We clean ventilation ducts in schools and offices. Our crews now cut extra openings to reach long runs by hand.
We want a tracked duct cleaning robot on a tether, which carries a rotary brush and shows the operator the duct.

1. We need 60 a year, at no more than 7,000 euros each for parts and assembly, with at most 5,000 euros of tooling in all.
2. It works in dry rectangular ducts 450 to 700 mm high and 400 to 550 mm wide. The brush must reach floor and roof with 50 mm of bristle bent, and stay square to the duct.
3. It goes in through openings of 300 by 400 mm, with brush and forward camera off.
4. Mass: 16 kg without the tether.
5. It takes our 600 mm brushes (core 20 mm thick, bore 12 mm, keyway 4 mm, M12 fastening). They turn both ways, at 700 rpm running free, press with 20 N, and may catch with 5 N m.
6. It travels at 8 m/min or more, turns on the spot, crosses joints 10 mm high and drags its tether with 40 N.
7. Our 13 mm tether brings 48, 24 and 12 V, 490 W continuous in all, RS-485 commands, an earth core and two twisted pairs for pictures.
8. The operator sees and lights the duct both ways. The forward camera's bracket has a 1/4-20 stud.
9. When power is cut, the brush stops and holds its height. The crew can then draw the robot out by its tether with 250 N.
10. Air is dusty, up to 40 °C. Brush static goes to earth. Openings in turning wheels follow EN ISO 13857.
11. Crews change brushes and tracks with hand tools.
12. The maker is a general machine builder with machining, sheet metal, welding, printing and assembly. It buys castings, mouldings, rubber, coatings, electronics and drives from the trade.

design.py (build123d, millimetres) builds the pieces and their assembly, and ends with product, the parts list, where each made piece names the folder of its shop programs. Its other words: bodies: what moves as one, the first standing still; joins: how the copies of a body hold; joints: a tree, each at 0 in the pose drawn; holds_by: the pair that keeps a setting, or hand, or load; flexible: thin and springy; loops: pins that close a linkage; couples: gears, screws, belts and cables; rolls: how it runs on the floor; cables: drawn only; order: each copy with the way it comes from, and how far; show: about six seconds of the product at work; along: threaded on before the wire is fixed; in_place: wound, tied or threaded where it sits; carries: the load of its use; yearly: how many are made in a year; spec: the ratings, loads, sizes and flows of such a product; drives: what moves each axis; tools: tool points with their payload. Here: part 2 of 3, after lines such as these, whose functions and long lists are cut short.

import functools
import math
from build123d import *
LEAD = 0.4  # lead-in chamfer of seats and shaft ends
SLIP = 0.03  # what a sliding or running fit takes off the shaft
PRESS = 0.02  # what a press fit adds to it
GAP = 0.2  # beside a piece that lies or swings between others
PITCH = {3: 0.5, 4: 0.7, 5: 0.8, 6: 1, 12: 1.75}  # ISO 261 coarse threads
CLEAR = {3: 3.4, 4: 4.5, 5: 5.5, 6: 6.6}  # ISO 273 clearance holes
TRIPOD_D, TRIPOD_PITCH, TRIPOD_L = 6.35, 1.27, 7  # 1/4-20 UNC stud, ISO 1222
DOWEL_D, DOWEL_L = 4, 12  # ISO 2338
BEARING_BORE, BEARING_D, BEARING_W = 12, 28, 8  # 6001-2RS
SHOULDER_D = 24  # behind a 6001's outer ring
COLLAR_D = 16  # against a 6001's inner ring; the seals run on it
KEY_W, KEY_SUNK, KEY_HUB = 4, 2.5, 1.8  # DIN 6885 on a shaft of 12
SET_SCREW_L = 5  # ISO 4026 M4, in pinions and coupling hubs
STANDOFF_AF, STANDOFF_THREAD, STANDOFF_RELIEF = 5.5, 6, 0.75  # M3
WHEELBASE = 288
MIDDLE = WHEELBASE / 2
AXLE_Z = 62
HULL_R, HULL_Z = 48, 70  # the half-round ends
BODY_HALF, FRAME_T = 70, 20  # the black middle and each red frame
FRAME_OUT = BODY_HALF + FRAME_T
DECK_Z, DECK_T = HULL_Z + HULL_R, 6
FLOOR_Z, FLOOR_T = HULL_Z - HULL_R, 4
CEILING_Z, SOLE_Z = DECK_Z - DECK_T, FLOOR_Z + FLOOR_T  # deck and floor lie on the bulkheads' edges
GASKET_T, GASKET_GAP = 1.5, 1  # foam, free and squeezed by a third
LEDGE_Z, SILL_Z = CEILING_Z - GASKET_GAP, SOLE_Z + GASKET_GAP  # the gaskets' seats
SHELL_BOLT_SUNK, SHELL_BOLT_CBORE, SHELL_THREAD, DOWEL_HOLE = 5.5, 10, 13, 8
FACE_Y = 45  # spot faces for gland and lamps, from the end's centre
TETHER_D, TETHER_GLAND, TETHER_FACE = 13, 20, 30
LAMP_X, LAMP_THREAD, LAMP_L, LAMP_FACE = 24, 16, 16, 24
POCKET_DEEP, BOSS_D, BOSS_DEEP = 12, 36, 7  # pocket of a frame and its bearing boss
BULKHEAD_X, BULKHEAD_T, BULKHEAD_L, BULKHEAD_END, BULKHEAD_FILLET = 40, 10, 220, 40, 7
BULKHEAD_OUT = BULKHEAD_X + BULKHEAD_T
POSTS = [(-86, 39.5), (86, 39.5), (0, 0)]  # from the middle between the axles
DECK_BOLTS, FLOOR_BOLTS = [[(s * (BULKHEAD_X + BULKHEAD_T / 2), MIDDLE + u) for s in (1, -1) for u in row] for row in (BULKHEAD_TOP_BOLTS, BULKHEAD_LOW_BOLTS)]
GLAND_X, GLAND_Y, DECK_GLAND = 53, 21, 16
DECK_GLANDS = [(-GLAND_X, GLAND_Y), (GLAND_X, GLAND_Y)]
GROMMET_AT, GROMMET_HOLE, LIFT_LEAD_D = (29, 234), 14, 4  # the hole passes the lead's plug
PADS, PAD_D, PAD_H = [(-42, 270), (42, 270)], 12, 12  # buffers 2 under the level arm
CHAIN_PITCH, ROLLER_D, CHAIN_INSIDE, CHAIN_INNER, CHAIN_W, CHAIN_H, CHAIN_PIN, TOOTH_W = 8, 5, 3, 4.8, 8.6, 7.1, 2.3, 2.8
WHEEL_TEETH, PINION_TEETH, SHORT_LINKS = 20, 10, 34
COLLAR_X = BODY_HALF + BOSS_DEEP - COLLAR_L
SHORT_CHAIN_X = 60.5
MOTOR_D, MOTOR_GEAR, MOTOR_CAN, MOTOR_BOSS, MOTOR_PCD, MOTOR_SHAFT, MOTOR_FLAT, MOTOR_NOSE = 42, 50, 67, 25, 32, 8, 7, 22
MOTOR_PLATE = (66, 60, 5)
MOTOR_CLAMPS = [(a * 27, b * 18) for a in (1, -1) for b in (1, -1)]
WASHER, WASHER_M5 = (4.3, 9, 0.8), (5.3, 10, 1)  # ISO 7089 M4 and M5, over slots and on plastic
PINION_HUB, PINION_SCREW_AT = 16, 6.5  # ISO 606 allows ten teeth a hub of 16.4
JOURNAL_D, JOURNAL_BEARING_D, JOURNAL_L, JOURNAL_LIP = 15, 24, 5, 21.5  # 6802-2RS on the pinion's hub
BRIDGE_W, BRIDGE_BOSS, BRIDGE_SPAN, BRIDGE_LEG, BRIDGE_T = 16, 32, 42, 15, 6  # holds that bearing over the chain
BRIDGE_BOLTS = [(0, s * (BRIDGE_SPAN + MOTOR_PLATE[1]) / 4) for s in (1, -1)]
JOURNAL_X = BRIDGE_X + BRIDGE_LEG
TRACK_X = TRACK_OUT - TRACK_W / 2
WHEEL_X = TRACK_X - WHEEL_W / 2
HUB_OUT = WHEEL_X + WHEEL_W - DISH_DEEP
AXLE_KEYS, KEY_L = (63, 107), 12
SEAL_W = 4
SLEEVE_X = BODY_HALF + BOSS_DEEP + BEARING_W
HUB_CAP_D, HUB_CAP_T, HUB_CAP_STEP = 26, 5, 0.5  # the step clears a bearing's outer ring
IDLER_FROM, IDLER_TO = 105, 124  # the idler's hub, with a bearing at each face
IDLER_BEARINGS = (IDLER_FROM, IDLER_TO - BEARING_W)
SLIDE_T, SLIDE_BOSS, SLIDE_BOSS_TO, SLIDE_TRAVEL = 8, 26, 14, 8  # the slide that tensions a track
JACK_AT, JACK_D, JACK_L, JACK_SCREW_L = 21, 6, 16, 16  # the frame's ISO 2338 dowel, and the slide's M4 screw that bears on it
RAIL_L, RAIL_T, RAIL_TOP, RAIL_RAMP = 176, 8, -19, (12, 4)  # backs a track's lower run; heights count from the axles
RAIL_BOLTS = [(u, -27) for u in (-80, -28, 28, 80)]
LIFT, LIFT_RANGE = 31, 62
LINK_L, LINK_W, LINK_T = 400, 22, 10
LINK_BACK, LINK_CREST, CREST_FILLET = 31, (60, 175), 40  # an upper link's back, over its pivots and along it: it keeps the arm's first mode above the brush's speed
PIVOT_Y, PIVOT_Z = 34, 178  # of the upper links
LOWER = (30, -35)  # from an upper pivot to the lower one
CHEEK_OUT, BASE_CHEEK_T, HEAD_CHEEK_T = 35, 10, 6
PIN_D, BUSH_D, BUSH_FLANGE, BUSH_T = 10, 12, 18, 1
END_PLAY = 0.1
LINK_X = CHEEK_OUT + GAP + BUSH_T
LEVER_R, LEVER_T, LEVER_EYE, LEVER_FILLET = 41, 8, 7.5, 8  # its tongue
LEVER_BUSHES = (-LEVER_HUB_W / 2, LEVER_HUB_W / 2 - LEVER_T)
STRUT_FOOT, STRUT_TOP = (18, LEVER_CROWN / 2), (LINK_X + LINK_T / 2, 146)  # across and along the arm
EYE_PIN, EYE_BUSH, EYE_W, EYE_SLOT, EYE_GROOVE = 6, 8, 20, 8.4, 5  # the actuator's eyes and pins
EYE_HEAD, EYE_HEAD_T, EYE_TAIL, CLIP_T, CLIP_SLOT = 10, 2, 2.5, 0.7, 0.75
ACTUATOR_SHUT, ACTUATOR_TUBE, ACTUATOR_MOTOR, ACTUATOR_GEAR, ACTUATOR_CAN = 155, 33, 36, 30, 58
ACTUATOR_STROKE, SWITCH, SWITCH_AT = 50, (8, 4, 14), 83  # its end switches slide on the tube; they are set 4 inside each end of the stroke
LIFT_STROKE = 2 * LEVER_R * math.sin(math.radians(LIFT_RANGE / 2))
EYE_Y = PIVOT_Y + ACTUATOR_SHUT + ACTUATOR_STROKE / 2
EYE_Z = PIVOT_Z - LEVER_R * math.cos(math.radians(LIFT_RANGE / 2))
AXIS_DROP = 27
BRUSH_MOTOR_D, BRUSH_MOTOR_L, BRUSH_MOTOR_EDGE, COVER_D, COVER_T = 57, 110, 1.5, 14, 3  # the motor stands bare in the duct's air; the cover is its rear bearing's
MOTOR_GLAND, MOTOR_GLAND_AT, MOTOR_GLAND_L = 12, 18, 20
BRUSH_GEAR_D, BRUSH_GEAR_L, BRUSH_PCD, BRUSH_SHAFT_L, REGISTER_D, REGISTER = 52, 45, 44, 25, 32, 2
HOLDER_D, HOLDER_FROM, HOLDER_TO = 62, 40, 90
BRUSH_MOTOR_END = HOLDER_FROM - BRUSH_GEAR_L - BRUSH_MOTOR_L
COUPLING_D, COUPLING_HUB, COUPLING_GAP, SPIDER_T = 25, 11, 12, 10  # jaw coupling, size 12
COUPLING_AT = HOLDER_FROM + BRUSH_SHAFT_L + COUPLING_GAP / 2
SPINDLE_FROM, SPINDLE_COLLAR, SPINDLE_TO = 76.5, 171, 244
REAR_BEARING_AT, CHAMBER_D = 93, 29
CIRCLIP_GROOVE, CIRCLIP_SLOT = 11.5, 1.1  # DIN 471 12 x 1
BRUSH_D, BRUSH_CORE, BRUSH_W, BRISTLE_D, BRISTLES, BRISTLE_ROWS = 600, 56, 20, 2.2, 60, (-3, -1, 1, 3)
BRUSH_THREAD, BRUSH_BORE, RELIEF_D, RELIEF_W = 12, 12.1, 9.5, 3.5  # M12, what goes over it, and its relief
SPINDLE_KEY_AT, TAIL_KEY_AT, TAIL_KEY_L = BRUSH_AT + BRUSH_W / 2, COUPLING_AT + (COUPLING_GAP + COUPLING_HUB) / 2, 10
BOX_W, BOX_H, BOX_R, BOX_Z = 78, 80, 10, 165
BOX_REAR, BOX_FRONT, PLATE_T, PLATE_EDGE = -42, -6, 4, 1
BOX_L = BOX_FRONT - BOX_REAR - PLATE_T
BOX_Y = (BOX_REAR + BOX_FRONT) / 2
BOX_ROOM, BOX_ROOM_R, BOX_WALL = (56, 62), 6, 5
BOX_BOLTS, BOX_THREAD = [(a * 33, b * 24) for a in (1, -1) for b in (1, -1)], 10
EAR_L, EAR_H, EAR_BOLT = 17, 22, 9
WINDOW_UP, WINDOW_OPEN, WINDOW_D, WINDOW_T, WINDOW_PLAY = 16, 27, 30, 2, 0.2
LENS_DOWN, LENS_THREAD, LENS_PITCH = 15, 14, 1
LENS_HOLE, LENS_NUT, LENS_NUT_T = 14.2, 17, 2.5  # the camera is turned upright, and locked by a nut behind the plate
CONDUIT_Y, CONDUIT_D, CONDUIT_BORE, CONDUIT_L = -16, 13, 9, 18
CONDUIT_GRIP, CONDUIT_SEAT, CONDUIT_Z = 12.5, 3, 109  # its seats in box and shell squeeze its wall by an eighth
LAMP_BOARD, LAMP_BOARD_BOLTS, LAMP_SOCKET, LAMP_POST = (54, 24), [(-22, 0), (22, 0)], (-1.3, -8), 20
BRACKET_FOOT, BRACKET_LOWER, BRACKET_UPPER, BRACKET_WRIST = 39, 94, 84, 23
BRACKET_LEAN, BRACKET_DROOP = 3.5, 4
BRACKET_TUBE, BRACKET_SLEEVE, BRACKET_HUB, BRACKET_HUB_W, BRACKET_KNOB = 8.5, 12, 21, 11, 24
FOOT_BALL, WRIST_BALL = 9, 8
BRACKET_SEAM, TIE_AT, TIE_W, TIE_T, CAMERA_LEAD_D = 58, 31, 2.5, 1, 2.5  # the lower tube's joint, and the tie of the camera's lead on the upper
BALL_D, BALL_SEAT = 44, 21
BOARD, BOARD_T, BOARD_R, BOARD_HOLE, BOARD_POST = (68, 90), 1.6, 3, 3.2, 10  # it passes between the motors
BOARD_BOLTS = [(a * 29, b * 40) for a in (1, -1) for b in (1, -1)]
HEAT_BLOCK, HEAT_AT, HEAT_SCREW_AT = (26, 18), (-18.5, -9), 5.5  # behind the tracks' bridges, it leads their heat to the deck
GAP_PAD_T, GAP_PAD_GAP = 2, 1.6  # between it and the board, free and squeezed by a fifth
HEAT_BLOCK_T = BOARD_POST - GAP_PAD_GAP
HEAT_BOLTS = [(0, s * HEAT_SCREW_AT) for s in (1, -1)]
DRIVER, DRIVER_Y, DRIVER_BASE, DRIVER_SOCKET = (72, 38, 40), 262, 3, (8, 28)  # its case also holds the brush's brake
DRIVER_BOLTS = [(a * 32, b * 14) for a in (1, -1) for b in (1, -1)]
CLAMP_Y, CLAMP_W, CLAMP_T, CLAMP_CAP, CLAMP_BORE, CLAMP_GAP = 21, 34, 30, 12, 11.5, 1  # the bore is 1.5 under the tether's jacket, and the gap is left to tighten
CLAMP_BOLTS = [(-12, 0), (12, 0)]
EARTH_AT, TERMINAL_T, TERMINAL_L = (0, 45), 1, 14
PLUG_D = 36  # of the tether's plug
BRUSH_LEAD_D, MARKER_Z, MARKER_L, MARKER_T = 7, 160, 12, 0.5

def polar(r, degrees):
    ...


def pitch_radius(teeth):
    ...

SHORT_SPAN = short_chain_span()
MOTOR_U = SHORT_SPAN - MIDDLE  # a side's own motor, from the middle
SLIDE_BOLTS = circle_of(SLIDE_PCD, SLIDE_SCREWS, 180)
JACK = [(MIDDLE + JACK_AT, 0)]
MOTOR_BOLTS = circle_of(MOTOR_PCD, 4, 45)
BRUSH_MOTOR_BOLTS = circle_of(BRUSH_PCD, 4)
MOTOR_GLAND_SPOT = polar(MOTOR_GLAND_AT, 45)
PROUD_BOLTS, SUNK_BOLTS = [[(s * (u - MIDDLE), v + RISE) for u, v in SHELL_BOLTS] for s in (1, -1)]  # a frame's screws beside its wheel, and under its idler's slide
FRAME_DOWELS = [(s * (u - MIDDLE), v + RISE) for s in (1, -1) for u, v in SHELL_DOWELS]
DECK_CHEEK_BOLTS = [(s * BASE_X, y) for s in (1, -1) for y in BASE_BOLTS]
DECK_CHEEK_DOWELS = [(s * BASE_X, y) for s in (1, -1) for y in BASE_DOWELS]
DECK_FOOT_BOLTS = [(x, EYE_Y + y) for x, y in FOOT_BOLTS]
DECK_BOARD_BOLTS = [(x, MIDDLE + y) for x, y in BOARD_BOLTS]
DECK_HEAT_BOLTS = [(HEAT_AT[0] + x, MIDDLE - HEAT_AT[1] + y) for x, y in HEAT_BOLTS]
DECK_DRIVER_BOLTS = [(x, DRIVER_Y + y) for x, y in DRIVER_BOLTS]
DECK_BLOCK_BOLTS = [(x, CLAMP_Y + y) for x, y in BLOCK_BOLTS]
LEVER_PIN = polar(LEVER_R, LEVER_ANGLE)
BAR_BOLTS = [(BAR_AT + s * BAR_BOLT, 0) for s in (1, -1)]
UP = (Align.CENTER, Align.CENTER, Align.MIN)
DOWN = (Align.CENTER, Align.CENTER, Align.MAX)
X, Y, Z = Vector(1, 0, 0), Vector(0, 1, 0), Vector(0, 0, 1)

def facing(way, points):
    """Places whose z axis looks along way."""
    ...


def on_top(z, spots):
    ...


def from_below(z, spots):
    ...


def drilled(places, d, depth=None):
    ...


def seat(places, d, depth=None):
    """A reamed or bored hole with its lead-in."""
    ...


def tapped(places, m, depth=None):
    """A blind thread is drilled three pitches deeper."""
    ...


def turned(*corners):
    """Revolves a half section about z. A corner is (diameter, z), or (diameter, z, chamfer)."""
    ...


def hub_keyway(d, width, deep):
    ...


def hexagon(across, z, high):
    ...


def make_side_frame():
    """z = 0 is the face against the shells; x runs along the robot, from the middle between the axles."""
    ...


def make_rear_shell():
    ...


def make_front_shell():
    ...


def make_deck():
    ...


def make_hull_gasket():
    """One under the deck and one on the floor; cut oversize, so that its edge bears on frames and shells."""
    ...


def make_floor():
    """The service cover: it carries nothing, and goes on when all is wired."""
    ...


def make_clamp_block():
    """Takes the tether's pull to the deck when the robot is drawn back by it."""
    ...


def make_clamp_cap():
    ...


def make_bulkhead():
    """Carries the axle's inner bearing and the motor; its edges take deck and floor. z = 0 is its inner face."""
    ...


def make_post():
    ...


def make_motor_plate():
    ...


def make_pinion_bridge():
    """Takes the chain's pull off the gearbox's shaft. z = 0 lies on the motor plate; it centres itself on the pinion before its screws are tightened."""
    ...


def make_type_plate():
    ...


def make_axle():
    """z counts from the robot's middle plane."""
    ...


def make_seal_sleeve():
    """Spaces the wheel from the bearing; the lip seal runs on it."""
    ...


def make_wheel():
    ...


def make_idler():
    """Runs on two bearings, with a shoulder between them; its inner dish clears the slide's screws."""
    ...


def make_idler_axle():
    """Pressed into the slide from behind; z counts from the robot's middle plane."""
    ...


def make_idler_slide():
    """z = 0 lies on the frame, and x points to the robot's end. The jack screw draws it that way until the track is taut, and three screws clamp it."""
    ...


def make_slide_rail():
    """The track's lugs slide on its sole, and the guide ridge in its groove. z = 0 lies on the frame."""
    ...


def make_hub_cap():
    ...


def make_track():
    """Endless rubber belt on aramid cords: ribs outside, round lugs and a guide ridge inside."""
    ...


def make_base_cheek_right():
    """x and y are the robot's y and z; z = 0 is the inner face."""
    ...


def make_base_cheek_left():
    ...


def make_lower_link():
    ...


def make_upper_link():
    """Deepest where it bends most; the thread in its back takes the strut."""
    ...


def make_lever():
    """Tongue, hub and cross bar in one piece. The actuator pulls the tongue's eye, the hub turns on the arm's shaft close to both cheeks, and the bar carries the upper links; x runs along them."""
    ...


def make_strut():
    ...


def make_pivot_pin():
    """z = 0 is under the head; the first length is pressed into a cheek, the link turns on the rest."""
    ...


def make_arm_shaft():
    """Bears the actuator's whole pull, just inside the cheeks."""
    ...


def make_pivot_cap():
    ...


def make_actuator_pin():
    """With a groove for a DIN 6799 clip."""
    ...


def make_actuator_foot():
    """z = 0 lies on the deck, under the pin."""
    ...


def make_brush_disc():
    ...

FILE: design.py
def make_brush():
    with BuildPart() as brush:
        Cylinder(BRUSH_CORE / 2, BRUSH_W)
        for k, row in enumerate(BRISTLE_ROWS):
            with PolarLocations(BRUSH_CORE / 2 - 3, BRISTLES, k * 360 / BRISTLES / len(BRISTLE_ROWS)):
                with Locations(Location((0, 0, 2 * row), (0, 90 - 1.5 * row, 0))):
                    Cylinder(BRISTLE_D / 2, (BRUSH_D - BRUSH_CORE) / 2 + 3, align=UP)
        Hole(BRUSH_BORE / 2)
        hub_keyway(BRUSH_THREAD, KEY_W, KEY_HUB)
    return brush.part


# Cameras; in the box and its plate z looks to the rear and y up

def make_camera_box():
    """z = 0 lies against the base cheeks; the ears lie outside them."""
    with BuildPart() as box:
        with BuildSketch():
            RectangleRounded(BOX_W, BOX_H, BOX_R)
        extrude(amount=BOX_L)
        with BuildSketch():
            Rectangle(BOX_W, EAR_H)
            Rectangle(2 * CHEEK_OUT + END_PLAY, EAR_H, mode=Mode.SUBTRACT)
        extrude(amount=-EAR_L)
        with BuildSketch(Plane.XY.offset(BOX_WALL)):
            RectangleRounded(*BOX_ROOM, BOX_ROOM_R)
        extrude(amount=BOX_L, mode=Mode.SUBTRACT)
        tapped(on_top(BOX_L, BOX_BOLTS), 4, BOX_THREAD)
        tapped(on_top(BOX_WALL, [(x, y + WINDOW_UP) for x, y in LAMP_BOARD_BOLTS]), 3)
        drilled(facing(X, [(0, 0, -EAR_BOLT)]), CLEAR[5])
        drilled(facing(Y, [(0, BOX_H / 2, BOX_FRONT - BOX_Y)]), TRIPOD_D, BOX_H / 4)  # 1/4-20 for the bracket
        conduit = facing(-Y, [(0, -BOX_H / 2, BOX_FRONT - CONDUIT_Y)])
        seat(conduit, CONDUIT_GRIP, CONDUIT_SEAT)
        drilled(conduit, CONDUIT_BORE, BOX_H / 4)
    return box.part


def make_lamp_plate():
    with BuildPart() as plate:
        with BuildSketch():
            RectangleRounded(BOX_W, BOX_H, BOX_R)
        extrude(amount=PLATE_T)
        chamfer(plate.faces().sort_by(Axis.Z)[-1].edges(), PLATE_EDGE)
        drilled(on_top(PLATE_T, BOX_BOLTS), CLEAR[4])
        seat(on_top(PLATE_T, [(0, WINDOW_UP)]), WINDOW_OPEN)
        drilled(from_below(0, [(0, WINDOW_UP)]), WINDOW_D + WINDOW_PLAY, WINDOW_T)
        drilled(on_top(PLATE_T, [(0, -LENS_DOWN)]), LENS_HOLE)
    return plate.part


def make_lamp_window():
    with BuildPart() as window:
        with BuildSketch():
            Circle(WINDOW_D / 2)
        extrude(amount=WINDOW_T)
    return window.part


def make_conduit():
    """A length of hose that takes the box's leads and their plugs into the hull, and keeps the dust out."""
    with BuildPart() as tube:
        Cylinder(CONDUIT_D / 2, CONDUIT_L, align=UP)
        Hole(CONDUIT_BORE / 2)
    return tube.part


def circuit_board(size, bolts):
    with BuildPart() as board:
        with BuildSketch():
            RectangleRounded(*size, BOARD_R)
            with Locations(*bolts):
                Circle(BOARD_HOLE / 2, mode=Mode.SUBTRACT)
        extrude(amount=BOARD_T)
    return board.part


def make_drive_board():
    return circuit_board(BOARD, BOARD_BOLTS)


def make_heat_block():
    """z = 0 lies against the deck, on thermal paste."""
    with BuildPart() as block:
        Box(*HEAT_BLOCK, HEAT_BLOCK_T, align=UP)
        tapped(on_top(HEAT_BLOCK_T, HEAT_BOLTS), 4)
    return block.part


def make_gap_pad():
    with BuildPart() as pad:
        Box(*HEAT_BLOCK, GAP_PAD_T, align=UP)
    return pad.part


def make_lamp_board():
    return circuit_board(LAMP_BOARD, LAMP_BOARD_BOLTS)


# Standard parts

def key_socket(m, top, across):
    with BuildSketch(Plane.XY.offset(top)) as socket:
        RegularPolygon(across / 2, 6, major_radius=False)
    extrude(socket.sketch, amount=-0.45 * m, mode=Mode.SUBTRACT)


def make_cap_screw(m, length):
    """ISO 4762."""
    head = {3: 5.5, 4: 7, 5: 8.5}[m]
    with BuildPart() as screw:
        turned((0, -length), (m, -length, 0.12 * m), (m, 0), (head, 0), (head, m, 0.1 * m), (0, m))
        key_socket(m, m, {3: 2.5, 4: 3, 5: 4}[m])
    return screw.part


def make_button_screw(m, length):
    """ISO 7380."""
    with BuildPart() as screw:
        turned((0, -length), (m, -length, 0.12 * m), (m, 0), (1.9 * m, 0), (1.9 * m, 0.08 * m), (1.72 * m, 0.22 * m), (1.3 * m, 0.42 * m), (0.78 * m, 0.55 * m), (0, 0.55 * m))
        key_socket(0.7 * m, 0.55 * m, {3: 2, 4: 2.5, 5: 3}[m])
    return screw.part


def make_sunk_screw(m, length):
    """ISO 10642."""
    with BuildPart() as screw:
        turned((0, -length), (m, -length, 0.1 * m), (m, -0.62 * m), (2.24 * m, 0), (0, 0))
        key_socket(m, 0, {3: 2, 4: 2.5, 5: 3}[m])
    return screw.part


def make_set_screw(m, length):
    """ISO 4026."""
    with BuildPart() as screw:
        turned((0, -length), (m, -length, 0.12 * m), (m, 0), (0, 0))
        key_socket(m, 0, m / 2)
    return screw.part


def make_lock_nut():
    """ISO 7040 M12."""
    with BuildPart() as nut:
        hexagon(18, 0, 10.8)
        turned((0, 10.8), (16.9, 10.8), (14.4, 14.4), (0, 14.4))
        Hole(6)
    return nut.part


def make_camera_nut():
    with BuildPart() as nut:
        hexagon(LENS_NUT, 0, LENS_NUT_T)
        Hole(LENS_THREAD / 2)
    return nut.part


def make_ring(bore, d, long, edge=0.3):
    """A bearing's ring, a plain bush or a washer."""
    with BuildPart() as ring:
        turned((bore, 0, edge), (d, 0, edge), (d, long, edge), (bore, long, edge))
    return ring.part


def make_dowel(d, long):
    with BuildPart() as dowel:
        turned((0, 0), (d, 0, 0.1 * d), (d, long, 0.1 * d), (0, long))
    return dowel.part


def make_flanged_bush():
    with BuildPart() as bush:
        turned((PIN_D, BUSH_T, 0.3), (BUSH_FLANGE, BUSH_T), (BUSH_FLANGE, 0), (BUSH_D, 0), (BUSH_D, BUSH_T - LINK_T, 0.5), (PIN_D, BUSH_T - LINK_T))
    return bush.part


def make_lip_seal(d, wide):
    """The air side lies on z = 0."""
    lip = COLLAR_D
    with BuildPart() as seal:
        turned((lip + 2, 0), (d, 0, 0.3), (d, wide, 0.3), (d - 2.4, wide), (d - 2.4, 0.3 * wide), (lip + 3, 0.3 * wide), (lip + 3, 0.95 * wide), (lip + 1.5, 0.95 * wide), (lip, 0.7 * wide), (lip + 2, 0.25 * wide))
    return seal.part


def make_key(width, length):
    with BuildPart() as key:
        with BuildSketch(Plane.YZ):
            SlotOverall(length, width, rotation=90)
        extrude(amount=width)
    return key.part


def make_circlip():
    """DIN 471 12 x 1."""
    with BuildPart() as clip:
        with BuildSketch():
            with Locations((0, 0.4)):
                Circle(7.2)
            with Locations((-3.3, -6.5), (3.3, -6.5)):
                Circle(1.7)
                Circle(0.85, mode=Mode.SUBTRACT)
            Circle(CIRCLIP_GROOVE / 2, mode=Mode.SUBTRACT)
            Rectangle(3.2, 10, align=(Align.CENTER, Align.MAX), mode=Mode.SUBTRACT)
        extrude(amount=1)
    return clip.part


def make_e_clip():
    """DIN 6799 5."""
    with BuildPart() as clip:
        with BuildSketch():
            Circle(5.5)
            Circle(EYE_GROOVE / 2, mode=Mode.SUBTRACT)
            Rectangle(6, 4.1, align=(Align.MIN, Align.CENTER), mode=Mode.SUBTRACT)
        extrude(amount=CLIP_T)
    return clip.part


def make_standoff(long, stud):
    """M3, with an undercut stud below z = 0."""
    with BuildPart() as post:
        Cylinder(0.59 * STANDOFF_AF, long, align=UP)
        chamfer(post.edges().filter_by(GeomType.CIRCLE), 0.08 * STANDOFF_AF)
        with BuildSketch():
            RegularPolygon(STANDOFF_AF / 2, 6, major_radius=False, rotation=30)
        extrude(amount=long, mode=Mode.INTERSECT)
        drilled(on_top(long, [(0, 0)]), 3, STANDOFF_THREAD)
        Cylinder(1.5 - 0.65 * PITCH[3], STANDOFF_RELIEF, align=DOWN)
        with Locations((0, 0, -STANDOFF_RELIEF)):
            Cylinder(1.5, stud - STANDOFF_RELIEF, align=DOWN)
        chamfer(post.edges().group_by(Axis.Z)[0], 0.6 * PITCH[3])
    return post.part


def make_gland(thread, long, across, high, cable):
    """Body, seal and dome nut, tightened; the hexagon seats on z = 0."""
    with BuildPart() as gland:
        turned((0, -long), (thread, -long, 0.7), (thread, 0.65 * high), (0.96 * across, 0.65 * high), (0.94 * across, 0.78 * high), (0.82 * across, 0.92 * high), (cable + 2.4, high), (0, high))
        hexagon(across, 0, 0.24 * high)
        hexagon(across, 0.3 * high, 0.35 * high)
        Hole(cable / 2)
    return gland.part


def make_tether_spring():
    with BuildPart() as spring:
        with BuildLine(mode=Mode.PRIVATE) as coil:
            Helix(2.4, 19.2, TETHER_D / 2 + 0.9, center=(0, 0, 0.8))
        with BuildSketch(Plane(origin=coil.line @ 0, z_dir=coil.line % 0)):
            Circle(0.8)
        sweep(path=coil.line, is_frenet=True)
    return spring.part


def make_camera_socket():
    """RJ45 panel socket, M16 x 1.5."""
    with BuildPart() as socket:
        turned((0, -7), (DECK_GLAND, -7, 0.7), (DECK_GLAND, 5), (20, 5), (20, 22, 1.5), (0, 22))
        hexagon(20, 0, 5)
        with Locations((0, 0, 22)):
            Box(12, 8.2, 12, align=DOWN, mode=Mode.SUBTRACT)
        with Locations((0, 4.5, 22)):  # the latch's slot and its catch
            Box(4, 3, 12, align=DOWN, mode=Mode.SUBTRACT)
        with Locations((0, 5, 19)):
            Box(4, 3.4, 9, align=DOWN, mode=Mode.SUBTRACT)
    return socket.part


def make_camera_plug():
    with BuildPart() as plug:
        Box(11.8, 8, 12, align=DOWN)
        turned((0, 0), (17, 0), (16, 5), (8, 14), (6, 18), (0, 18))
        with Locations((0, 4, 0)):
            Box(4, 6, 18, align=(Align.CENTER, Align.MIN, Align.MIN), mode=Mode.SUBTRACT)
        with BuildSketch(Plane.YZ):  # the latch, whose tail stands out of the boot for a thumb
            Polygon((3.5, -12), (5.2, -12), (6.5, -3.1), (5.9, -3.1), (5.9, 1), (9, 9), (8.2, 9), (5.1, 1), (4.5, -11), (3.5, -11), align=None)
        extrude(amount=1.6, both=True)
    return plug.part


def make_tether_plug():
    """Keyed circular plug with its coupling ring; the cable enters at z = 0."""
    with BuildPart() as plug:
        turned((0, 0), (20, 0, 1), (20, 14), (28, 24), (28, 50), (PLUG_D, 50, 1), (PLUG_D, 70, 1), (30, 70), (30, 58), (0, 58))
        with Locations((0, 0, 58)):
            Cylinder(12, 10, align=UP)
            with Locations((12, 0)):
                Box(3, 3, 10, align=UP)
    return plug.part


def make_grommet():
    with BuildPart() as grommet:
        turned((LIFT_LEAD_D, 2), (GROMMET_HOLE + 3, 2, 1), (GROMMET_HOLE + 3, 0), (GROMMET_HOLE, 0), (GROMMET_HOLE, -DECK_T), (GROMMET_HOLE + 2, -DECK_T), (GROMMET_HOLE + 1, -DECK_T - 1.5),
               (LIFT_LEAD_D, -DECK_T - 1.5))
    return grommet.part


def make_ring_terminal():
    """The ring lies on z = 0 round an M4 screw; the barrel points along y."""
    with BuildPart() as terminal:
        Cylinder(4, TERMINAL_T, align=UP)
        Box(4, TERMINAL_L / 2, TERMINAL_T, align=(Align.CENTER, Align.MIN, Align.MIN))
        with Locations(*facing(-Y, [(0, TERMINAL_L, 2.1)])):
            Cylinder(2, TERMINAL_L / 2 + 1, align=UP)
        Hole(WASHER[0] / 2)
    return terminal.part


def make_rest_pad():
    with BuildPart() as pad:
        turned((0, -5), (4, -5, LEAD), (4, 0), (PAD_D, 0), (PAD_D - 2, PAD_H, 1.5), (0, PAD_H))
    return pad.part


def make_cable_tie():
    """Round the bracket's tube, which lies on z, and the camera's lead at -y."""
    with BuildPart() as tie:
        with BuildSketch():
            with Locations((0, -CAMERA_LEAD_D / 2)):
                SlotCenterToCenter(CAMERA_LEAD_D, BRACKET_TUBE + 2 * TIE_T, rotation=90)
                SlotCenterToCenter(CAMERA_LEAD_D, BRACKET_TUBE, rotation=90, mode=Mode.SUBTRACT)
        extrude(amount=TIE_W / 2, both=True)
        with Locations((-BRACKET_TUBE / 2 - TIE_T / 2, -CAMERA_LEAD_D / 2)):  # its head
            Box(3.6, 5, 4.7, align=(Align.MAX, Align.CENTER, Align.CENTER))
    return tie.part


def sprocket_row(teeth, z):
    """One row of ISO 606 teeth about height z; a gap points along x."""
    r, seat_r, flank = pitch_radius(teeth), 0.505 * ROLLER_D, 0.12 * ROLLER_D * (teeth + 2)
    tips, half = r + 0.2 * CHAIN_PITCH, math.radians(70 - 45 / teeth)
    end = Vector(r - seat_r * math.cos(half), seat_r * math.sin(half))
    centre = Vector(r - (seat_r + flank) * math.cos(half), (seat_r + flank) * math.sin(half))
    turn = math.atan2(centre.Y, centre.X) - math.acos((centre.length ** 2 + (tips + 0.2) ** 2 - flank ** 2) / (2 * centre.length * (tips + 0.2)))
    tip = Vector(polar(tips + 0.2, math.degrees(turn)))
    low_end, low_tip = Vector(end.X, -end.Y), Vector(tip.X, -tip.Y)
    with BuildSketch(mode=Mode.PRIVATE) as gap:
        with BuildLine():
            ThreePointArc(end, (r - seat_r, 0), low_end)
            RadiusArc(low_end, low_tip, flank)
            Polyline(low_tip, (tips + 1, 0), tip)
            RadiusArc(tip, end, flank)
        make_face()
    with BuildSketch(Plane.XY.offset(z - TOOTH_W / 2)) as row:
        Circle(tips)
        with PolarLocations(0, teeth):
            add(gap.sketch, mode=Mode.SUBTRACT)
    extrude(row.sketch, amount=TOOTH_W)


def make_axle_sprocket():
    """Its hub fills the axle from the collar to the inner bearing, but for the bearings' end float."""
    with BuildPart() as sprocket:
        turned((0, BULKHEAD_OUT + GAP), (COLLAR_D, BULKHEAD_OUT + GAP), (COLLAR_D, BULKHEAD_OUT + 2), (26, BULKHEAD_OUT + 2, LEAD), (26, COLLAR_X), (0, COLLAR_X))
        sprocket_row(WHEEL_TEETH, SHORT_CHAIN_X)
        seat(on_top(COLLAR_X, [(0, 0)]), BEARING_BORE + PRESS)
        hub_keyway(BEARING_BORE, KEY_W, KEY_HUB)
    return sprocket.part


def make_pinion():
    """Bored to the motor's flatted shaft, with a set screw on the flat; its hub ends in a journal."""
    step = JOURNAL_X - SHORT_CHAIN_X
    with BuildPart() as pinion:
        sprocket_row(PINION_TEETH, 0)
        turned((0, 0), (PINION_HUB, 0), (PINION_HUB, step), (JOURNAL_D, step), (JOURNAL_D, step + JOURNAL_L, LEAD), (0, step + JOURNAL_L))
        with BuildSketch():
            Circle((MOTOR_SHAFT + PRESS) / 2)
            with Locations((MOTOR_FLAT + PRESS, 0)):
                Rectangle(MOTOR_SHAFT, MOTOR_SHAFT, mode=Mode.SUBTRACT)
        extrude(amount=MOTOR_NOSE, both=True, mode=Mode.SUBTRACT)
        drilled(facing(X, [(PINION_HUB / 2, 0, PINION_SCREW_AT)]), 4, PINION_HUB / 2)
    return pinion.part


def chain_path(teeth, span, links):
    """The pins of a chain from an axle's sprocket at the origin to one of so many teeth at x = span, and the angle of a gap of that one."""
    r1, r2 = pitch_radius(WHEEL_TEETH), pitch_radius(teeth)
    a = math.degrees(math.asin((r1 - r2) / span))
    run, wrap = span * math.cos(math.radians(a)) / CHAIN_PITCH, teeth * (0.5 - a / 180)
    first, far, pins = -a * WHEEL_TEETH / 360, Vector(span, 0), []
    for s in ((first + k) % links for k in range(links)):
        if s < run:
            pins.append(Vector(polar(r1, 90 - a)) + Vector(polar(s * CHAIN_PITCH, -a)))
        elif s < run + wrap:
            gap = 90 - a - (s - run) * 360 / teeth
            pins.append(far + Vector(polar(r2, gap)))
        elif s < 2 * run + wrap:
            pins.append(far + Vector(polar(r2, a - 90)) - Vector(polar((s - run - wrap) * CHAIN_PITCH, a)))
        else:
            pins.append(Vector(polar(r1, a - 90 - (s - 2 * run - wrap) * 360 / WHEEL_TEETH)))
    return pins, gap


def make_chain(teeth, span, links):
    pins = chain_path(teeth, span, links)[0]
    places = [Location((p + q) / 2, math.degrees(math.atan2(q.Y - p.Y, q.X - p.X))) for p, q in zip(pins, pins[1:] + pins[:1])]
    with BuildPart() as chain:
        for half, inside, wide in ((places[::2], CHAIN_INSIDE, CHAIN_INNER), (places[1::2], CHAIN_INNER + GAP, CHAIN_INNER + 1.8)):  # inner, then outer plates
            with BuildSketch(Plane.XY.offset(inside / 2), Plane.XY.offset(-wide / 2)):
                with Locations(*half):
                    SlotCenterToCenter(CHAIN_PITCH, CHAIN_H)
            extrude(amount=(wide - inside) / 2)
        with Locations(*pins):
            Cylinder(ROLLER_D / 2 - 0.1, CHAIN_INSIDE)
            Cylinder(CHAIN_PIN / 2, CHAIN_W)
    return chain.part


def make_drive_motor():
    """A planetary gear motor's case; its face lies on z = 0."""
    gear, end = -MOTOR_GEAR, -MOTOR_GEAR - MOTOR_CAN
    with BuildPart() as motor:
        turned((0, end), (MOTOR_D - GAP, end, 1), (MOTOR_D - GAP, gear - 1), (MOTOR_D - 1, gear - 1), (MOTOR_D - 1, gear), (MOTOR_D, gear, LEAD), (MOTOR_D, 0, LEAD), (MOTOR_BOSS - SLIP, 0),
               (MOTOR_BOSS - SLIP, 2.5), (MOTOR_SHAFT + GAP, 2.5), (MOTOR_SHAFT + GAP, -8), (0, -8))
        drilled(on_top(0, MOTOR_BOLTS), 4, 8)
        with Locations((0, 0, end)):
            Cylinder(6.7, 2, align=DOWN)  # rear bearing
        with Locations((14, 2.5, end), (14, -2.5, end)):
            Box(3.8, 0.5, 6, align=DOWN)  # terminals
    return motor.part


def make_drive_motor_shaft():
    with BuildPart() as shaft:
        turned((0, -8), (MOTOR_SHAFT, -8), (MOTOR_SHAFT, MOTOR_NOSE, LEAD), (0, MOTOR_NOSE))
        with Locations((MOTOR_FLAT, 0, MOTOR_NOSE)):
            Box(MOTOR_SHAFT, MOTOR_SHAFT, 16, align=DOWN, mode=Mode.SUBTRACT)
    return shaft.part


def make_brush_motor():
    """A sealed motor on its planetary gearbox, whose face lies on z = 0."""
    gear, end = -BRUSH_GEAR_L, BRUSH_MOTOR_END - HOLDER_FROM
    with BuildPart() as motor:
        turned((0, end + COVER_T - 1), (COVER_D, end + COVER_T - 1), (COVER_D, end), (BRUSH_MOTOR_D, end, BRUSH_MOTOR_EDGE), (BRUSH_MOTOR_D, gear, 1), (BRUSH_GEAR_D, gear), (BRUSH_GEAR_D, 0, LEAD),
               (REGISTER_D - SLIP, 0), (REGISTER_D - SLIP, REGISTER, LEAD), (BEARING_BORE + GAP, REGISTER), (BEARING_BORE + GAP, -8), (0, -8))
        drilled(on_top(0, BRUSH_MOTOR_BOLTS), 5, 10)
        drilled(from_below(end, [MOTOR_GLAND_SPOT]), MOTOR_GLAND, 9)
    return motor.part


def make_brush_motor_cover():
    with BuildPart() as cover:
        turned((0, 0), (COVER_D, 0), (COVER_D, COVER_T, 0.6), (0, COVER_T))
        key_socket(4, COVER_T, 4)
    return cover.part


def make_brush_motor_shaft():
    with BuildPart() as shaft:
        turned((0, -8), (BEARING_BORE - SLIP, -8), (BEARING_BORE - SLIP, BRUSH_SHAFT_L, LEAD), (0, BRUSH_SHAFT_L))
        with Locations((BEARING_BORE / 2 - KEY_SUNK, 0, BRUSH_SHAFT_L - 9)):
            add(make_key(KEY_W, 16))
    return shaft.part


def coupling_sectors(count, first):
    """Jaws of a hub or lobes of the spider, each an eighth of the round."""
    with PolarLocations(0, count, first):
        Polygon(polar(5, -22.5), polar(COUPLING_D, -22.5), polar(COUPLING_D, 22.5), polar(5, 22.5), align=None)
    Circle(COUPLING_D / 2, mode=Mode.INTERSECT)


def make_coupling():
    """One of two hubs: its jaws stand on z = 0, and its set screw bears on the key."""
    with BuildPart() as hub:
        turned((BEARING_BORE, -COUPLING_HUB, LEAD), (COUPLING_D, -COUPLING_HUB, LEAD), (COUPLING_D, 0), (BEARING_BORE, 0))
        hub_keyway(BEARING_BORE, KEY_W, KEY_HUB)
        drilled(facing(X, [(COUPLING_D / 2, 0, -COUPLING_HUB / 2)]), 4, COUPLING_D / 2)
        with BuildSketch():
            coupling_sectors(2, 45)
            Circle(BEARING_BORE / 2 + 0.5, mode=Mode.SUBTRACT)
        extrude(amount=(COUPLING_GAP + SPIDER_T) / 2)
    return hub.part


def make_coupling_spider():
    with BuildPart() as spider:
        with BuildSketch():
            coupling_sectors(4, 0)
            Circle(BEARING_BORE / 2)
        extrude(amount=SPIDER_T / 2, both=True)
    return spider.part


def make_actuator():
    """The rear pin lies along y at the origin; the rod leaves along z, and the motor lies at -x."""
    low, top = EYE_W / 2 + 4, ACTUATOR_SHUT - 17
    with BuildPart() as housing:
        with BuildSketch(Plane.XY.offset(low)):
            with Locations((-ACTUATOR_MOTOR / 2, 0)):
                SlotCenterToCenter(ACTUATOR_MOTOR, ACTUATOR_MOTOR + 6)
        extrude(amount=ACTUATOR_GEAR)
        fillet(housing.edges().group_by(Axis.Z)[0] + housing.edges().group_by(Axis.Z)[-1], 2.5)
        turned((EYE_W + 0.3, low + ACTUATOR_GEAR), (ACTUATOR_TUBE, low + ACTUATOR_GEAR), (ACTUATOR_TUBE, top - 14), (ACTUATOR_TUBE + 3, top - 14), (ACTUATOR_TUBE + 3, top, 1), (EYE_W + 0.3, top))
        Box(EYE_W, EYE_W, low, align=UP)
        Cylinder(EYE_W / 2, EYE_W, rotation=(90, 0, 0))
        with Locations((0, 0, 8.5)):
            Box(2 * EYE_W, EYE_SLOT, EYE_W, align=DOWN, mode=Mode.SUBTRACT)
        drilled(facing(Y, [(0, 0, 0)]), EYE_PIN + SLIP)
        with Locations((-ACTUATOR_MOTOR, 0, low)):
            Cylinder(5, 6, align=DOWN)  # the lead's gland
        with Locations(*[(0, ACTUATOR_TUBE / 2 + 1, SWITCH_AT + s * LIFT_STROKE / 2) for s in (1, -1)]):
            Box(*SWITCH)  # end switches
    return housing.part


def make_actuator_motor():
    with BuildPart() as motor:
        with Locations((-ACTUATOR_MOTOR, 0, EYE_W / 2 + 4 + ACTUATOR_GEAR)):
            Cylinder(ACTUATOR_MOTOR / 2 - 2, ACTUATOR_CAN, align=UP)
        fillet(motor.edges().group_by(Axis.Z)[-1], 3)
    return motor.part


def make_actuator_rod():
    """About its pin; the eye is slotted for the lever."""
    with BuildPart() as rod:
        back = EYE_W / 2 + 5 + ACTUATOR_GEAR - ACTUATOR_SHUT
        turned((0, back), (EYE_W, back), (EYE_W, EYE_W / 2, 2), (0, EYE_W / 2))
        Box(2 * EYE_W, EYE_SLOT, 44, mode=Mode.SUBTRACT)
        drilled(facing(Y, [(0, 0, 0)]), EYE_PIN + SLIP)
    return rod.part


def make_brush_driver():
    with BuildPart() as driver:
        Box(DRIVER[0], DRIVER[1], DRIVER_BASE, align=UP)
        with Locations((0, 4, 0)):
            Box(DRIVER[0] - 17, DRIVER[1] - 8, DRIVER[2], align=UP)
        with Locations((0, (DRIVER_SOCKET[0] - DRIVER[1]) / 2, 0)):
            Box(DRIVER[0] - 20, *DRIVER_SOCKET, align=UP)  # keyed sockets
        with Locations((0, 4, DRIVER[2])):
            with GridLocations(6, 0, 8, 1):
                Box(3, DRIVER[1] - 8, 4, align=DOWN, mode=Mode.SUBTRACT)  # fins
        drilled(on_top(DRIVER_BASE, DRIVER_BOLTS), CLEAR[3])
    return driver.part


def make_front_lamp():
    with BuildPart() as lamp:
        turned((0, -LAMP_L), (LAMP_THREAD, -LAMP_L, 0.7), (LAMP_THREAD, 0), (22, 0), (22, 5, 1.5), (16, 5), (16, 2), (0, 2))
    return lamp.part


def make_lens(d, high):
    with BuildPart() as lens:
        turned((0, 0), (d, 0), (d, 0.6 * high), (0.7 * d, 0.87 * high), (0.3 * d, high), (0, high))
    return lens.part


def make_rear_camera():
    with BuildPart() as camera:
        turned((0, -14), (LENS_THREAD, -14, 0.5), (LENS_THREAD, 0), (16, 0), (16, 3, 0.8), (11, 3), (8, 1), (0, 1))
    return camera.part


def make_bracket_foot():
    """Stud, knurled release nut and the lower ball."""
    with BuildPart() as foot:
        turned((0, -TRIPOD_L), (TRIPOD_D, -TRIPOD_L, 0.5), (TRIPOD_D, 0), (16, 0, 0.5), (16, 8, 0.5), (12, 8), (12, 10), (15, 10, 1), (15, 26, 1), (11, 26), (11, 30, 1), (4, 30), (4, BRACKET_FOOT), (0, BRACKET_FOOT))
        with PolarLocations(8.4, 14):
            Cylinder(1, 8, align=UP, mode=Mode.SUBTRACT)
        with Locations((0, 0, BRACKET_FOOT)):
            Sphere(FOOT_BALL / 2)
    return foot.part

def make_bracket_lower():
    """From the lower ball's centre up to the elbow, whose bolt lies along y."""
    with BuildPart() as tube:
        turned((0, -2), (BRACKET_SLEEVE, -2, 0.5), (BRACKET_SLEEVE, 16, 1), (BRACKET_TUBE, 16), (BRACKET_TUBE, BRACKET_SEAM - 0.6), (BRACKET_TUBE - 1.2, BRACKET_SEAM), (BRACKET_TUBE, BRACKET_SEAM + 0.6),
               (BRACKET_TUBE, BRACKET_LOWER), (0, BRACKET_LOWER))
        Sphere(FOOT_BALL / 2 + SLIP, mode=Mode.SUBTRACT)
        with Locations(*facing(Y, [(0, 0, BRACKET_LOWER)])):
            Cylinder(BRACKET_HUB / 2, BRACKET_HUB_W)
            Cylinder(3, 1.5 * BRACKET_HUB_W + 2 * END_PLAY, align=UP)
            with Locations((0, 0, 1.5 * BRACKET_HUB_W + 2 * END_PLAY)):
                Cylinder(7, 2.5, align=UP)
    return tube.part


def make_bracket_knob():
    with BuildPart() as knob:
        turned((0, 0), (14, 0), (14, 4), (BRACKET_KNOB, 5), (BRACKET_KNOB, 11), (20, 14), (11, 16), (0, 16.5))
        with PolarLocations(BRACKET_KNOB / 2 + 3.5, 6):
            Hole(5)
    return knob.part


def make_bracket_upper():
    """From the elbow along z to the wrist, whose socket opens to x."""
    with BuildPart() as tube:
        turned((0, 0), (BRACKET_TUBE, 0), (BRACKET_TUBE, BRACKET_UPPER - 12), (BRACKET_SLEEVE, BRACKET_UPPER - 12, 1), (BRACKET_SLEEVE, BRACKET_UPPER + 6.5, 1), (0, BRACKET_UPPER + 6.5))
        Cylinder(BRACKET_HUB / 2, BRACKET_HUB_W, rotation=(90, 0, 0))
        drilled(facing(Y, [(0, 0, 0)]), 6 + SLIP)
        with Locations(*facing(X, [(0, 0, BRACKET_UPPER)])):
            Sphere(WRIST_BALL / 2 + SLIP, mode=Mode.SUBTRACT)
            Cone(1, 8, 8, align=UP, mode=Mode.SUBTRACT)
    return tube.part


def make_bracket_wrist():
    """Upper ball, lock disc and the camera's stud."""
    with BuildPart() as wrist:
        Sphere(WRIST_BALL / 2)
        turned((0, 0), (3, 0), (3, 10), (8, 10, 1), (8, 16, 1), (6, 16), (6, BRACKET_WRIST - 4), (20, BRACKET_WRIST - 4, 0.5), (20, BRACKET_WRIST, 0.5), (TRIPOD_D, BRACKET_WRIST),
               (TRIPOD_D, BRACKET_WRIST + TRIPOD_L, 0.5), (0, BRACKET_WRIST + TRIPOD_L))
    return wrist.part


def make_ball_camera():
    """Looks along y."""
    with BuildPart() as ball:
        Sphere(BALL_D / 2)
        with Locations((0, 0, -BALL_SEAT)):
            Box(BALL_D, BALL_D, 4, align=DOWN, mode=Mode.SUBTRACT)
        drilled(from_below(-BALL_SEAT, [(0, 0)]), TRIPOD_D, TRIPOD_L + 2)
        drilled(facing(Y, [(0, BALL_D / 2, 0)]), 30, 10)
    return ball.part


def make_ball_camera_face():
    """Black front with its lens and ring of lamps."""
    with BuildPart() as face:
        turned((0, 0), (30, 0), (30, 3), (13, 3), (13, 6, 0.5), (9, 6), (7, 4.5), (0, 5))
        with Locations((0, 0, 3)):
            with PolarLocations(10.7, 8):
                Cylinder(1.7, 1.5, align=UP)
    return face.part


# Where things stand

SIDES = (1, -1)  # right, left
# The left drive unit is the right one turned half round; x runs along the robot from between the axles, y up, z outward.
UNITS = [Pos(0, MIDDLE, AXLE_Z) * Rot(0, 0, turn) * Plane.YZ.location for turn in (0, 180)]
HUBS = [unit * Pos(-MIDDLE, 0) * Rot(0, 0, 90) for unit in UNITS]  # keyways up
SLIDES = [unit * Pos(MIDDLE, 0) for unit in UNITS]
IDLERS = [slide * Rot(0, 0, 90) for slide in SLIDES]  # a slot before each of the slide's screws
MOTORS = [unit * Pos(MOTOR_U, 0, BULKHEAD_OUT) for unit in UNITS]
PINIONS = [unit * Pos(MOTOR_U, 0) * Rot(0, 0, chain_path(PINION_TEETH, SHORT_SPAN, SHORT_LINKS)[1]) for unit in UNITS]
SHELLS = [Pos(0, 0, HULL_Z), Pos(0, WHEELBASE, HULL_Z) * Rot(0, 0, 180)]
ARM = Pos(0, PIVOT_Y, PIVOT_Z) * Rot(LIFT, 0, 0)
LOWER_ARM = Pos(0, *LOWER) * ARM
HEAD = Pos((ARM * Pos(0, LINK_L, 0)).position)
AXIS = HEAD * Plane(origin=(0, 0, -AXIS_DROP), x_dir=-X, z_dir=Y).location
SPINDLE = AXIS * Rot(0, 0, 90)  # keyways up
COUPLING_HUBS = [SPINDLE * Pos(0, 0, COUPLING_AT) * Rot(turn, 0, 0) * Pos(0, 0, -COUPLING_GAP / 2) for turn in (0, 180)]
SIDE = Plane.YZ.location
BOX = Plane(origin=(0, BOX_FRONT, BOX_Z), x_dir=X, z_dir=-Y).location
LAMP_BOARD_AT = BOX * Pos(0, WINDOW_UP, BOX_WALL + LAMP_POST)
ROD_PIN = (ARM * Pos(0, *LEVER_PIN)).position
EYE = Vector(0, EYE_Y, EYE_Z)
ROD_WAY = (ROD_PIN - EYE).normalized()
ACTUATOR = Plane(origin=EYE, x_dir=X.cross(ROD_WAY), z_dir=ROD_WAY).location
BRACKET = Pos(0, BOX_Y, BOX_Z + BOX_H / 2)
SHOULDER = BRACKET * Pos(0, 0, BRACKET_FOOT) * Rot(0, BRACKET_LEAN, 0)
ELBOW = SHOULDER * Pos(0, BRACKET_HUB_W + END_PLAY, BRACKET_LOWER) * Rot(0, -90 - BRACKET_LEAN - BRACKET_DROOP, 0)
WRIST = Pos((ELBOW * Pos(0, 0, BRACKET_UPPER)).position)
BALL = WRIST * Pos(0, 0, BRACKET_WRIST + BALL_SEAT)
TETHER_PORT = facing(-Y, [(0, -FACE_Y, HULL_Z)])[0]
FRONT_LAMPS = facing(Y, [(s * LAMP_X, WHEELBASE + FACE_Y, HULL_Z) for s in SIDES])
UPPER_PIVOTS = [(PIVOT_Y, PIVOT_Z), (HEAD.position.Y, HEAD.position.Z)]
LOWER_PIVOTS = [(y + LOWER[0], z + LOWER[1]) for y, z in UPPER_PIVOTS]
PIVOTS = UPPER_PIVOTS + LOWER_PIVOTS
TIE = ELBOW * Pos(0, 0, TIE_AT)
BOARD_AT = Pos(0, MIDDLE, CEILING_Z - BOARD_POST) * Rot(180, 0, 0)  # its parts look down
HEAT_BLOCK_AT = BOARD_AT * Pos(*HEAT_AT, -BOARD_POST)
TERMINALS = [Pos(*EARTH_AT, CEILING_Z - k * TERMINAL_T) * Rot(180, 0, turn) for k, turn in enumerate((-90, 90))]  # of the tether's earth core and of the brush lead's
TETHER_PLUG = Pos(150, -330, PLUG_D / 2) * Rot(0, 0, 50) * Rot(90, 0, 0)


def pair(x, spots, frame=Location()):
    """Places on the right and then on the left, looking outward, at y and z."""
    return [frame * p for s in SIDES for p in facing(X * s, [(s * x, y, z) for y, z in spots])]


def each(frames, places):
    return [frame * p for frame in frames for p in places]


if __name__ == "__main__":
    cap_screw, button_screw, sunk_screw, ring, key, gland = map(functools.cache, (make_cap_screw, make_button_screw, make_sunk_screw, make_ring, make_key, make_gland))
    side_frame, bulkhead, post, motor_plate, hull_gasket = make_side_frame(), make_bulkhead(), make_post(), make_motor_plate(), make_hull_gasket()
    axle, seal_sleeve, wheel, hub_cap, track = make_axle(), make_seal_sleeve(), make_wheel(), make_hub_cap(), make_track()
    idler, idler_axle, idler_slide, slide_rail, jack_dowel, jack_screw = make_idler(), make_idler_axle(), make_idler_slide(), make_slide_rail(), make_dowel(JACK_D, JACK_L), make_set_screw(4, JACK_SCREW_L)
    single_sprocket, pinion, pinion_bridge, short_chain = make_axle_sprocket(), make_pinion(), make_pinion_bridge(), make_chain(PINION_TEETH, SHORT_SPAN, SHORT_LINKS)
    drive_motor, drive_shaft, set_screw = make_drive_motor(), make_drive_motor_shaft(), make_set_screw(4, SET_SCREW_L)
    coupling, ring_terminal = make_coupling(), make_ring_terminal()
    upper_link, lower_link, pivot_pin, pivot_cap, flanged_bush = make_upper_link(), make_lower_link(), make_pivot_pin(), make_pivot_cap(), make_flanged_bush()
    actuator_pin, e_clip, brush_disc, dowel, axle_seal = make_actuator_pin(), make_e_clip(), make_brush_disc(), make_dowel(DOWEL_D, DOWEL_L), make_lip_seal(SHOULDER_D, SEAL_W)
    board_post, lamp_post, rest_pad, front_lamp, front_lens = make_standoff(BOARD_POST, DECK_T), make_standoff(LAMP_POST, 4), make_rest_pad(), make_front_lamp(), make_lens(16, 4)
    bearings = (each(HUBS, [Pos(0, 0, BODY_HALF + BOSS_DEEP), Pos(0, 0, BULKHEAD_OUT - BEARING_W)]) + each(IDLERS, [Pos(0, 0, z) for z in IDLER_BEARINGS])
                + [SPINDLE * Pos(0, 0, z) for z in (REAR_BEARING_AT, SPINDLE_COLLAR - BEARING_W)])
    hub_caps = [p * Pos(0, 0, HUB_OUT) for p in HUBS] + [p * Pos(0, 0, IDLER_TO + GAP) for p in IDLERS]
    slide_bolts, rail_bolts = each(SLIDES, on_top(FRAME_OUT + SLIDE_T, SLIDE_BOLTS)), each(UNITS, on_top(FRAME_OUT + RAIL_T, RAIL_BOLTS))
    eyes = facing(X, [ROD_PIN, EYE])
    strut_turn = math.degrees(math.atan2(STRUT_TOP[1] - STRUT_FOOT[1], STRUT_TOP[0] - STRUT_FOOT[0]))
    lamp_posts = [(x, y + WINDOW_UP) for x, y in LAMP_BOARD_BOLTS]
    assembly = Compound(children=[
        *[p * Pos(0, 0, BODY_HALF) * side_frame for p in UNITS],  # Side frame
        SHELLS[0] * make_rear_shell(),  # Rear shell-1
        SHELLS[1] * make_front_shell(),  # Front shell-1
        SHELLS[0] * make_type_plate(),  # Type plate-1
        *[p * dowel for p in each(UNITS, on_top(BODY_HALF - DOWEL_L / 2, FRAME_DOWELS)) + on_top(DECK_Z - DOWEL_L / 2 + 0.5, DECK_CHEEK_DOWELS)],  # Dowel
        *[p * cap_screw(5, 25) for p in each(UNITS, on_top(FRAME_OUT - SHELL_BOLT_SUNK, SUNK_BOLTS))],  # Frame screw
        *[p * cap_screw(5, 30) for p in each(UNITS, on_top(FRAME_OUT, PROUD_BOLTS))],  # Long frame screw
        *[p * Pos(0, 0, BULKHEAD_X) * bulkhead for p in UNITS],  # Bulkhead
        *[p * post for p in each(UNITS, on_top(BULKHEAD_OUT, POSTS))],  # Post
        *[p * cap_screw(4, 40) for p in each(UNITS, from_below(BULKHEAD_X, POSTS))],  # Post screw
        Pos(0, 0, FLOOR_Z) * make_floor(),  # Floor-1
        *[p * sunk_screw(4, 12) for p in from_below(FLOOR_Z, FLOOR_BOLTS)],  # Floor screw
        *[Pos(0, MIDDLE, z) * hull_gasket for z in (LEDGE_Z, SILL_Z - GASKET_T)],  # Hull gasket
        Pos(0, 0, CEILING_Z) * make_deck(),  # Deck-1
        *[p * button_screw(4, 14) for p in on_top(DECK_Z, DECK_BOLTS)],  # Deck screw
        *[p * ring(17.7, BEARING_D, BEARING_W) for p in bearings],  # Bearing outer ring
        *[p * ring(BEARING_BORE, 17.1, BEARING_W) for p in bearings],  # Bearing inner ring
        *[p * Pos(0, 0, FRAME_OUT) * Rot(180, 0, 0) * axle_seal for p in HUBS],  # Axle seal
        *[p * axle for p in HUBS],  # Axle
        *[p * key(KEY_W, KEY_L) for p in each(HUBS, [Pos(BEARING_BORE / 2 - KEY_SUNK, 0, z) for z in AXLE_KEYS]) + [SPINDLE * Pos(BEARING_BORE / 2 - KEY_SUNK, 0, SPINDLE_KEY_AT)]],  # Key
        *[p * single_sprocket for p in HUBS],  # Single sprocket
        *[p * Pos(-MIDDLE, 0, SHORT_CHAIN_X) * short_chain for p in UNITS],  # Short chain
        *[p * motor_plate for p in MOTORS],  # Motor plate
        *[p * drive_motor for p in MOTORS],  # Drive motor
        *[p * Pos(0, 0, BULKHEAD_OUT) * drive_shaft for p in PINIONS],  # Drive motor shaft
        *[p * Pos(0, 0, SHORT_CHAIN_X) * pinion for p in PINIONS],  # Pinion
        *[p * set_screw for p in each(PINIONS, facing(X, [(PINION_HUB / 2, 0, SHORT_CHAIN_X + PINION_SCREW_AT)]))],  # Pinion screw
        *[p * sunk_screw(4, 12) for p in each(MOTORS, on_top(MOTOR_PLATE[2], MOTOR_BOLTS))],  # Motor screw
        *[p * Pos(0, 0, MOTOR_PLATE[2]) * pinion_bridge for p in MOTORS],  # Pinion bridge
        *[p * cap_screw(4, 25) for p in each(MOTORS, on_top(MOTOR_PLATE[2] + BRIDGE_LEG + BRIDGE_T, BRIDGE_BOLTS))],  # Bridge screw
        *[p * Pos(0, 0, JOURNAL_X) * ring(18.3, JOURNAL_BEARING_D, JOURNAL_L) for p in PINIONS],  # Pinion bearing outer ring
        *[p * Pos(0, 0, JOURNAL_X) * ring(JOURNAL_D, 17.9, JOURNAL_L) for p in PINIONS],  # Pinion bearing inner ring
        *[p * ring(*WASHER, 0.05) for p in each(MOTORS, from_below(-BULKHEAD_T, MOTOR_CLAMPS))],  # Tension washer
        *[p * cap_screw(4, 16) for p in each(MOTORS, from_below(-BULKHEAD_T - WASHER[2], MOTOR_CLAMPS))],  # Tension screw
        *[p * Pos(0, 0, SLEEVE_X) * seal_sleeve for p in HUBS],  # Seal sleeve
        *[p * Pos(0, 0, WHEEL_X) * wheel for p in HUBS],  # Wheel
        *[p * jack_dowel for p in each(UNITS, on_top(FRAME_OUT + SLIDE_T - JACK_L, JACK))],  # Jack dowel
        *[p * Pos(0, 0, FRAME_OUT) * idler_slide for p in SLIDES],  # Idler slide
        *[p * idler_axle for p in IDLERS],  # Idler axle
        *[p * jack_screw for p in each(SLIDES, facing(X, [(JACK_AT + JACK_D / 2 + JACK_SCREW_L, 0, FRAME_OUT + SLIDE_T / 2)]))],  # Jack screw
        *[p * ring(*WASHER_M5, 0.05) for p in slide_bolts],  # Slide washer
        *[p * Pos(0, 0, WASHER_M5[2]) * cap_screw(5, 20) for p in slide_bolts],  # Slide screw
        *[p * Pos(0, 0, WHEEL_X) * idler for p in IDLERS],  # Idler
        *[p * Pos(0, 0, FRAME_OUT) * slide_rail for p in UNITS],  # Slide rail
        *[p * ring(*WASHER_M5, 0.05) for p in rail_bolts],  # Rail washer
        *[p * Pos(0, 0, WASHER_M5[2]) * cap_screw(5, 20) for p in rail_bolts],  # Rail screw
        *[p * hub_cap for p in hub_caps],  # Hub cap
        *[p * Pos(0, 0, HUB_CAP_T) * sunk_screw(5, 16) for p in hub_caps],  # Hub screw
        *[p * Pos(0, 0, TRACK_X) * track for p in UNITS],  # Track
        TETHER_PORT * Rot(0, 0, 30) * gland(TETHER_GLAND, 7, 24, 24, TETHER_D),  # Tether gland-1
        TETHER_PORT * Pos(0, 0, 24) * make_tether_spring(),  # Tether spring-1
        TETHER_PLUG * make_tether_plug(),  # Tether plug-1
        Pos(0, CLAMP_Y, HULL_Z) * make_clamp_block(),  # Clamp block-1
        Pos(0, CLAMP_Y, HULL_Z) * make_clamp_cap(),  # Clamp cap-1
        *[p * button_screw(4, 14) for p in on_top(DECK_Z, DECK_BLOCK_BOLTS)],  # Block screw
        *[Pos(0, CLAMP_Y, HULL_Z) * p * cap_screw(4, 20) for p in from_below(-CLAMP_CAP, CLAMP_BOLTS)],  # Clamp screw
        *[p * ring_terminal for p in TERMINALS],  # Earth terminal
        TERMINALS[1] * Pos(0, 0, TERMINAL_T) * button_screw(4, 8),  # Earth screw-1
        *[p * front_lamp for p in FRONT_LAMPS],  # Front lamp
        *[p * Pos(0, 0, 2) * front_lens for p in FRONT_LAMPS],  # Front lamp lens
        Pos(0, DRIVER_Y, CEILING_Z) * Rot(0, 180, 0) * make_brush_driver(),  # Brush driver-1
        *[p * board_post for p in from_below(CEILING_Z, DECK_BOARD_BOLTS)],  # Board post
        HEAT_BLOCK_AT * make_heat_block(),  # Heat block-1
        *[p * button_screw(4, 12) for p in on_top(DECK_Z, DECK_HEAT_BOLTS)],  # Heat block screw
        HEAT_BLOCK_AT * Pos(0, 0, HEAT_BLOCK_T) * make_gap_pad(),  # Gap pad-1
        BOARD_AT * make_drive_board(),  # Drive board-1
        *[p * cap_screw(3, 8) for p in from_below(CEILING_Z - DRIVER_BASE, DECK_DRIVER_BOLTS)],  # Driver screw
        *[p * button_screw(3, 6) for p in each([BOARD_AT], on_top(BOARD_T, BOARD_BOLTS)) + each([LAMP_BOARD_AT], on_top(BOARD_T, LAMP_BOARD_BOLTS))],  # Board screw
        Pos(*DECK_GLANDS[0], DECK_Z) * gland(DECK_GLAND, 7, 19, 23, BRUSH_LEAD_D),  # Deck gland-1
        Pos(*DECK_GLANDS[0], MARKER_Z) * ring(BRUSH_LEAD_D, BRUSH_LEAD_D + 2 * MARKER_T, MARKER_L, 0.1),  # Lead marker-1
        Pos(*DECK_GLANDS[1], DECK_Z) * make_camera_socket(),  # Camera socket-1
        Pos(*DECK_GLANDS[1], DECK_Z + 22) * make_camera_plug(),  # Camera plug-1
        Pos(*GROMMET_AT, DECK_Z) * make_grommet(),  # Grommet-1
        *[p * rest_pad for p in on_top(DECK_Z, PADS)],  # Rest pad
        Pos(CHEEK_OUT - BASE_CHEEK_T, 0, 0) * SIDE * make_base_cheek_right(),  # Base cheek right-1
        Pos(BASE_CHEEK_T - CHEEK_OUT, 0, 0) * SIDE * make_base_cheek_left(),  # Base cheek left-1
        *[p * cap_screw(5, 16) for p in from_below(CEILING_Z, DECK_CHEEK_BOLTS)],  # Base screw
        Pos(0, EYE_Y, DECK_Z) * make_actuator_foot(),  # Actuator foot-1
        *[p * cap_screw(5, 16) for p in from_below(CEILING_Z, DECK_FOOT_BOLTS)],  # Foot screw
        ACTUATOR * make_actuator(),  # Actuator-1
        ACTUATOR * make_actuator_motor(),  # Actuator motor-1
        ACTUATOR * Pos(0, 0, (ROD_PIN - EYE).length) * make_actuator_rod(),  # Actuator rod-1
        *[p * Pos(0, 0, -LEVER_T / 2) * ring(EYE_PIN, EYE_BUSH, LEVER_T) for p in eyes],  # Eye bush
        *[p * Pos(0, 0, -EYE_W / 2) * actuator_pin for p in eyes],  # Actuator pin
        *[p * Pos(0, 0, EYE_W / 2 + GAP) * Rot(0, 0, turn) * e_clip for p, turn in zip(eyes, (0, 180))],  # Pin clip
        ARM * SIDE * make_lever(),  # Lever-1
        *[ARM * SIDE * Pos(0, 0, z) * ring(PIN_D, BUSH_D, LEVER_T) for z in LEVER_BUSHES],  # Lever bush
        Pos(0, PIVOT_Y, PIVOT_Z) * SIDE * make_arm_shaft(),  # Arm shaft-1
        *[ARM * Pos(s * (LINK_X + LINK_T / 2), 0, 0) * SIDE * upper_link for s in SIDES],  # Upper link
        *[LOWER_ARM * Pos(s * (LINK_X + LINK_T / 2), 0, 0) * SIDE * lower_link for s in SIDES],  # Lower link
        *[p * button_screw(5, 20) for p in pair(LINK_X + LINK_T, BAR_BOLTS, ARM)],  # Bar screw
        ARM * Pos(*STRUT_FOOT, LINK_BACK) * Rot(0, 0, strut_turn) * make_strut(),  # Strut-1
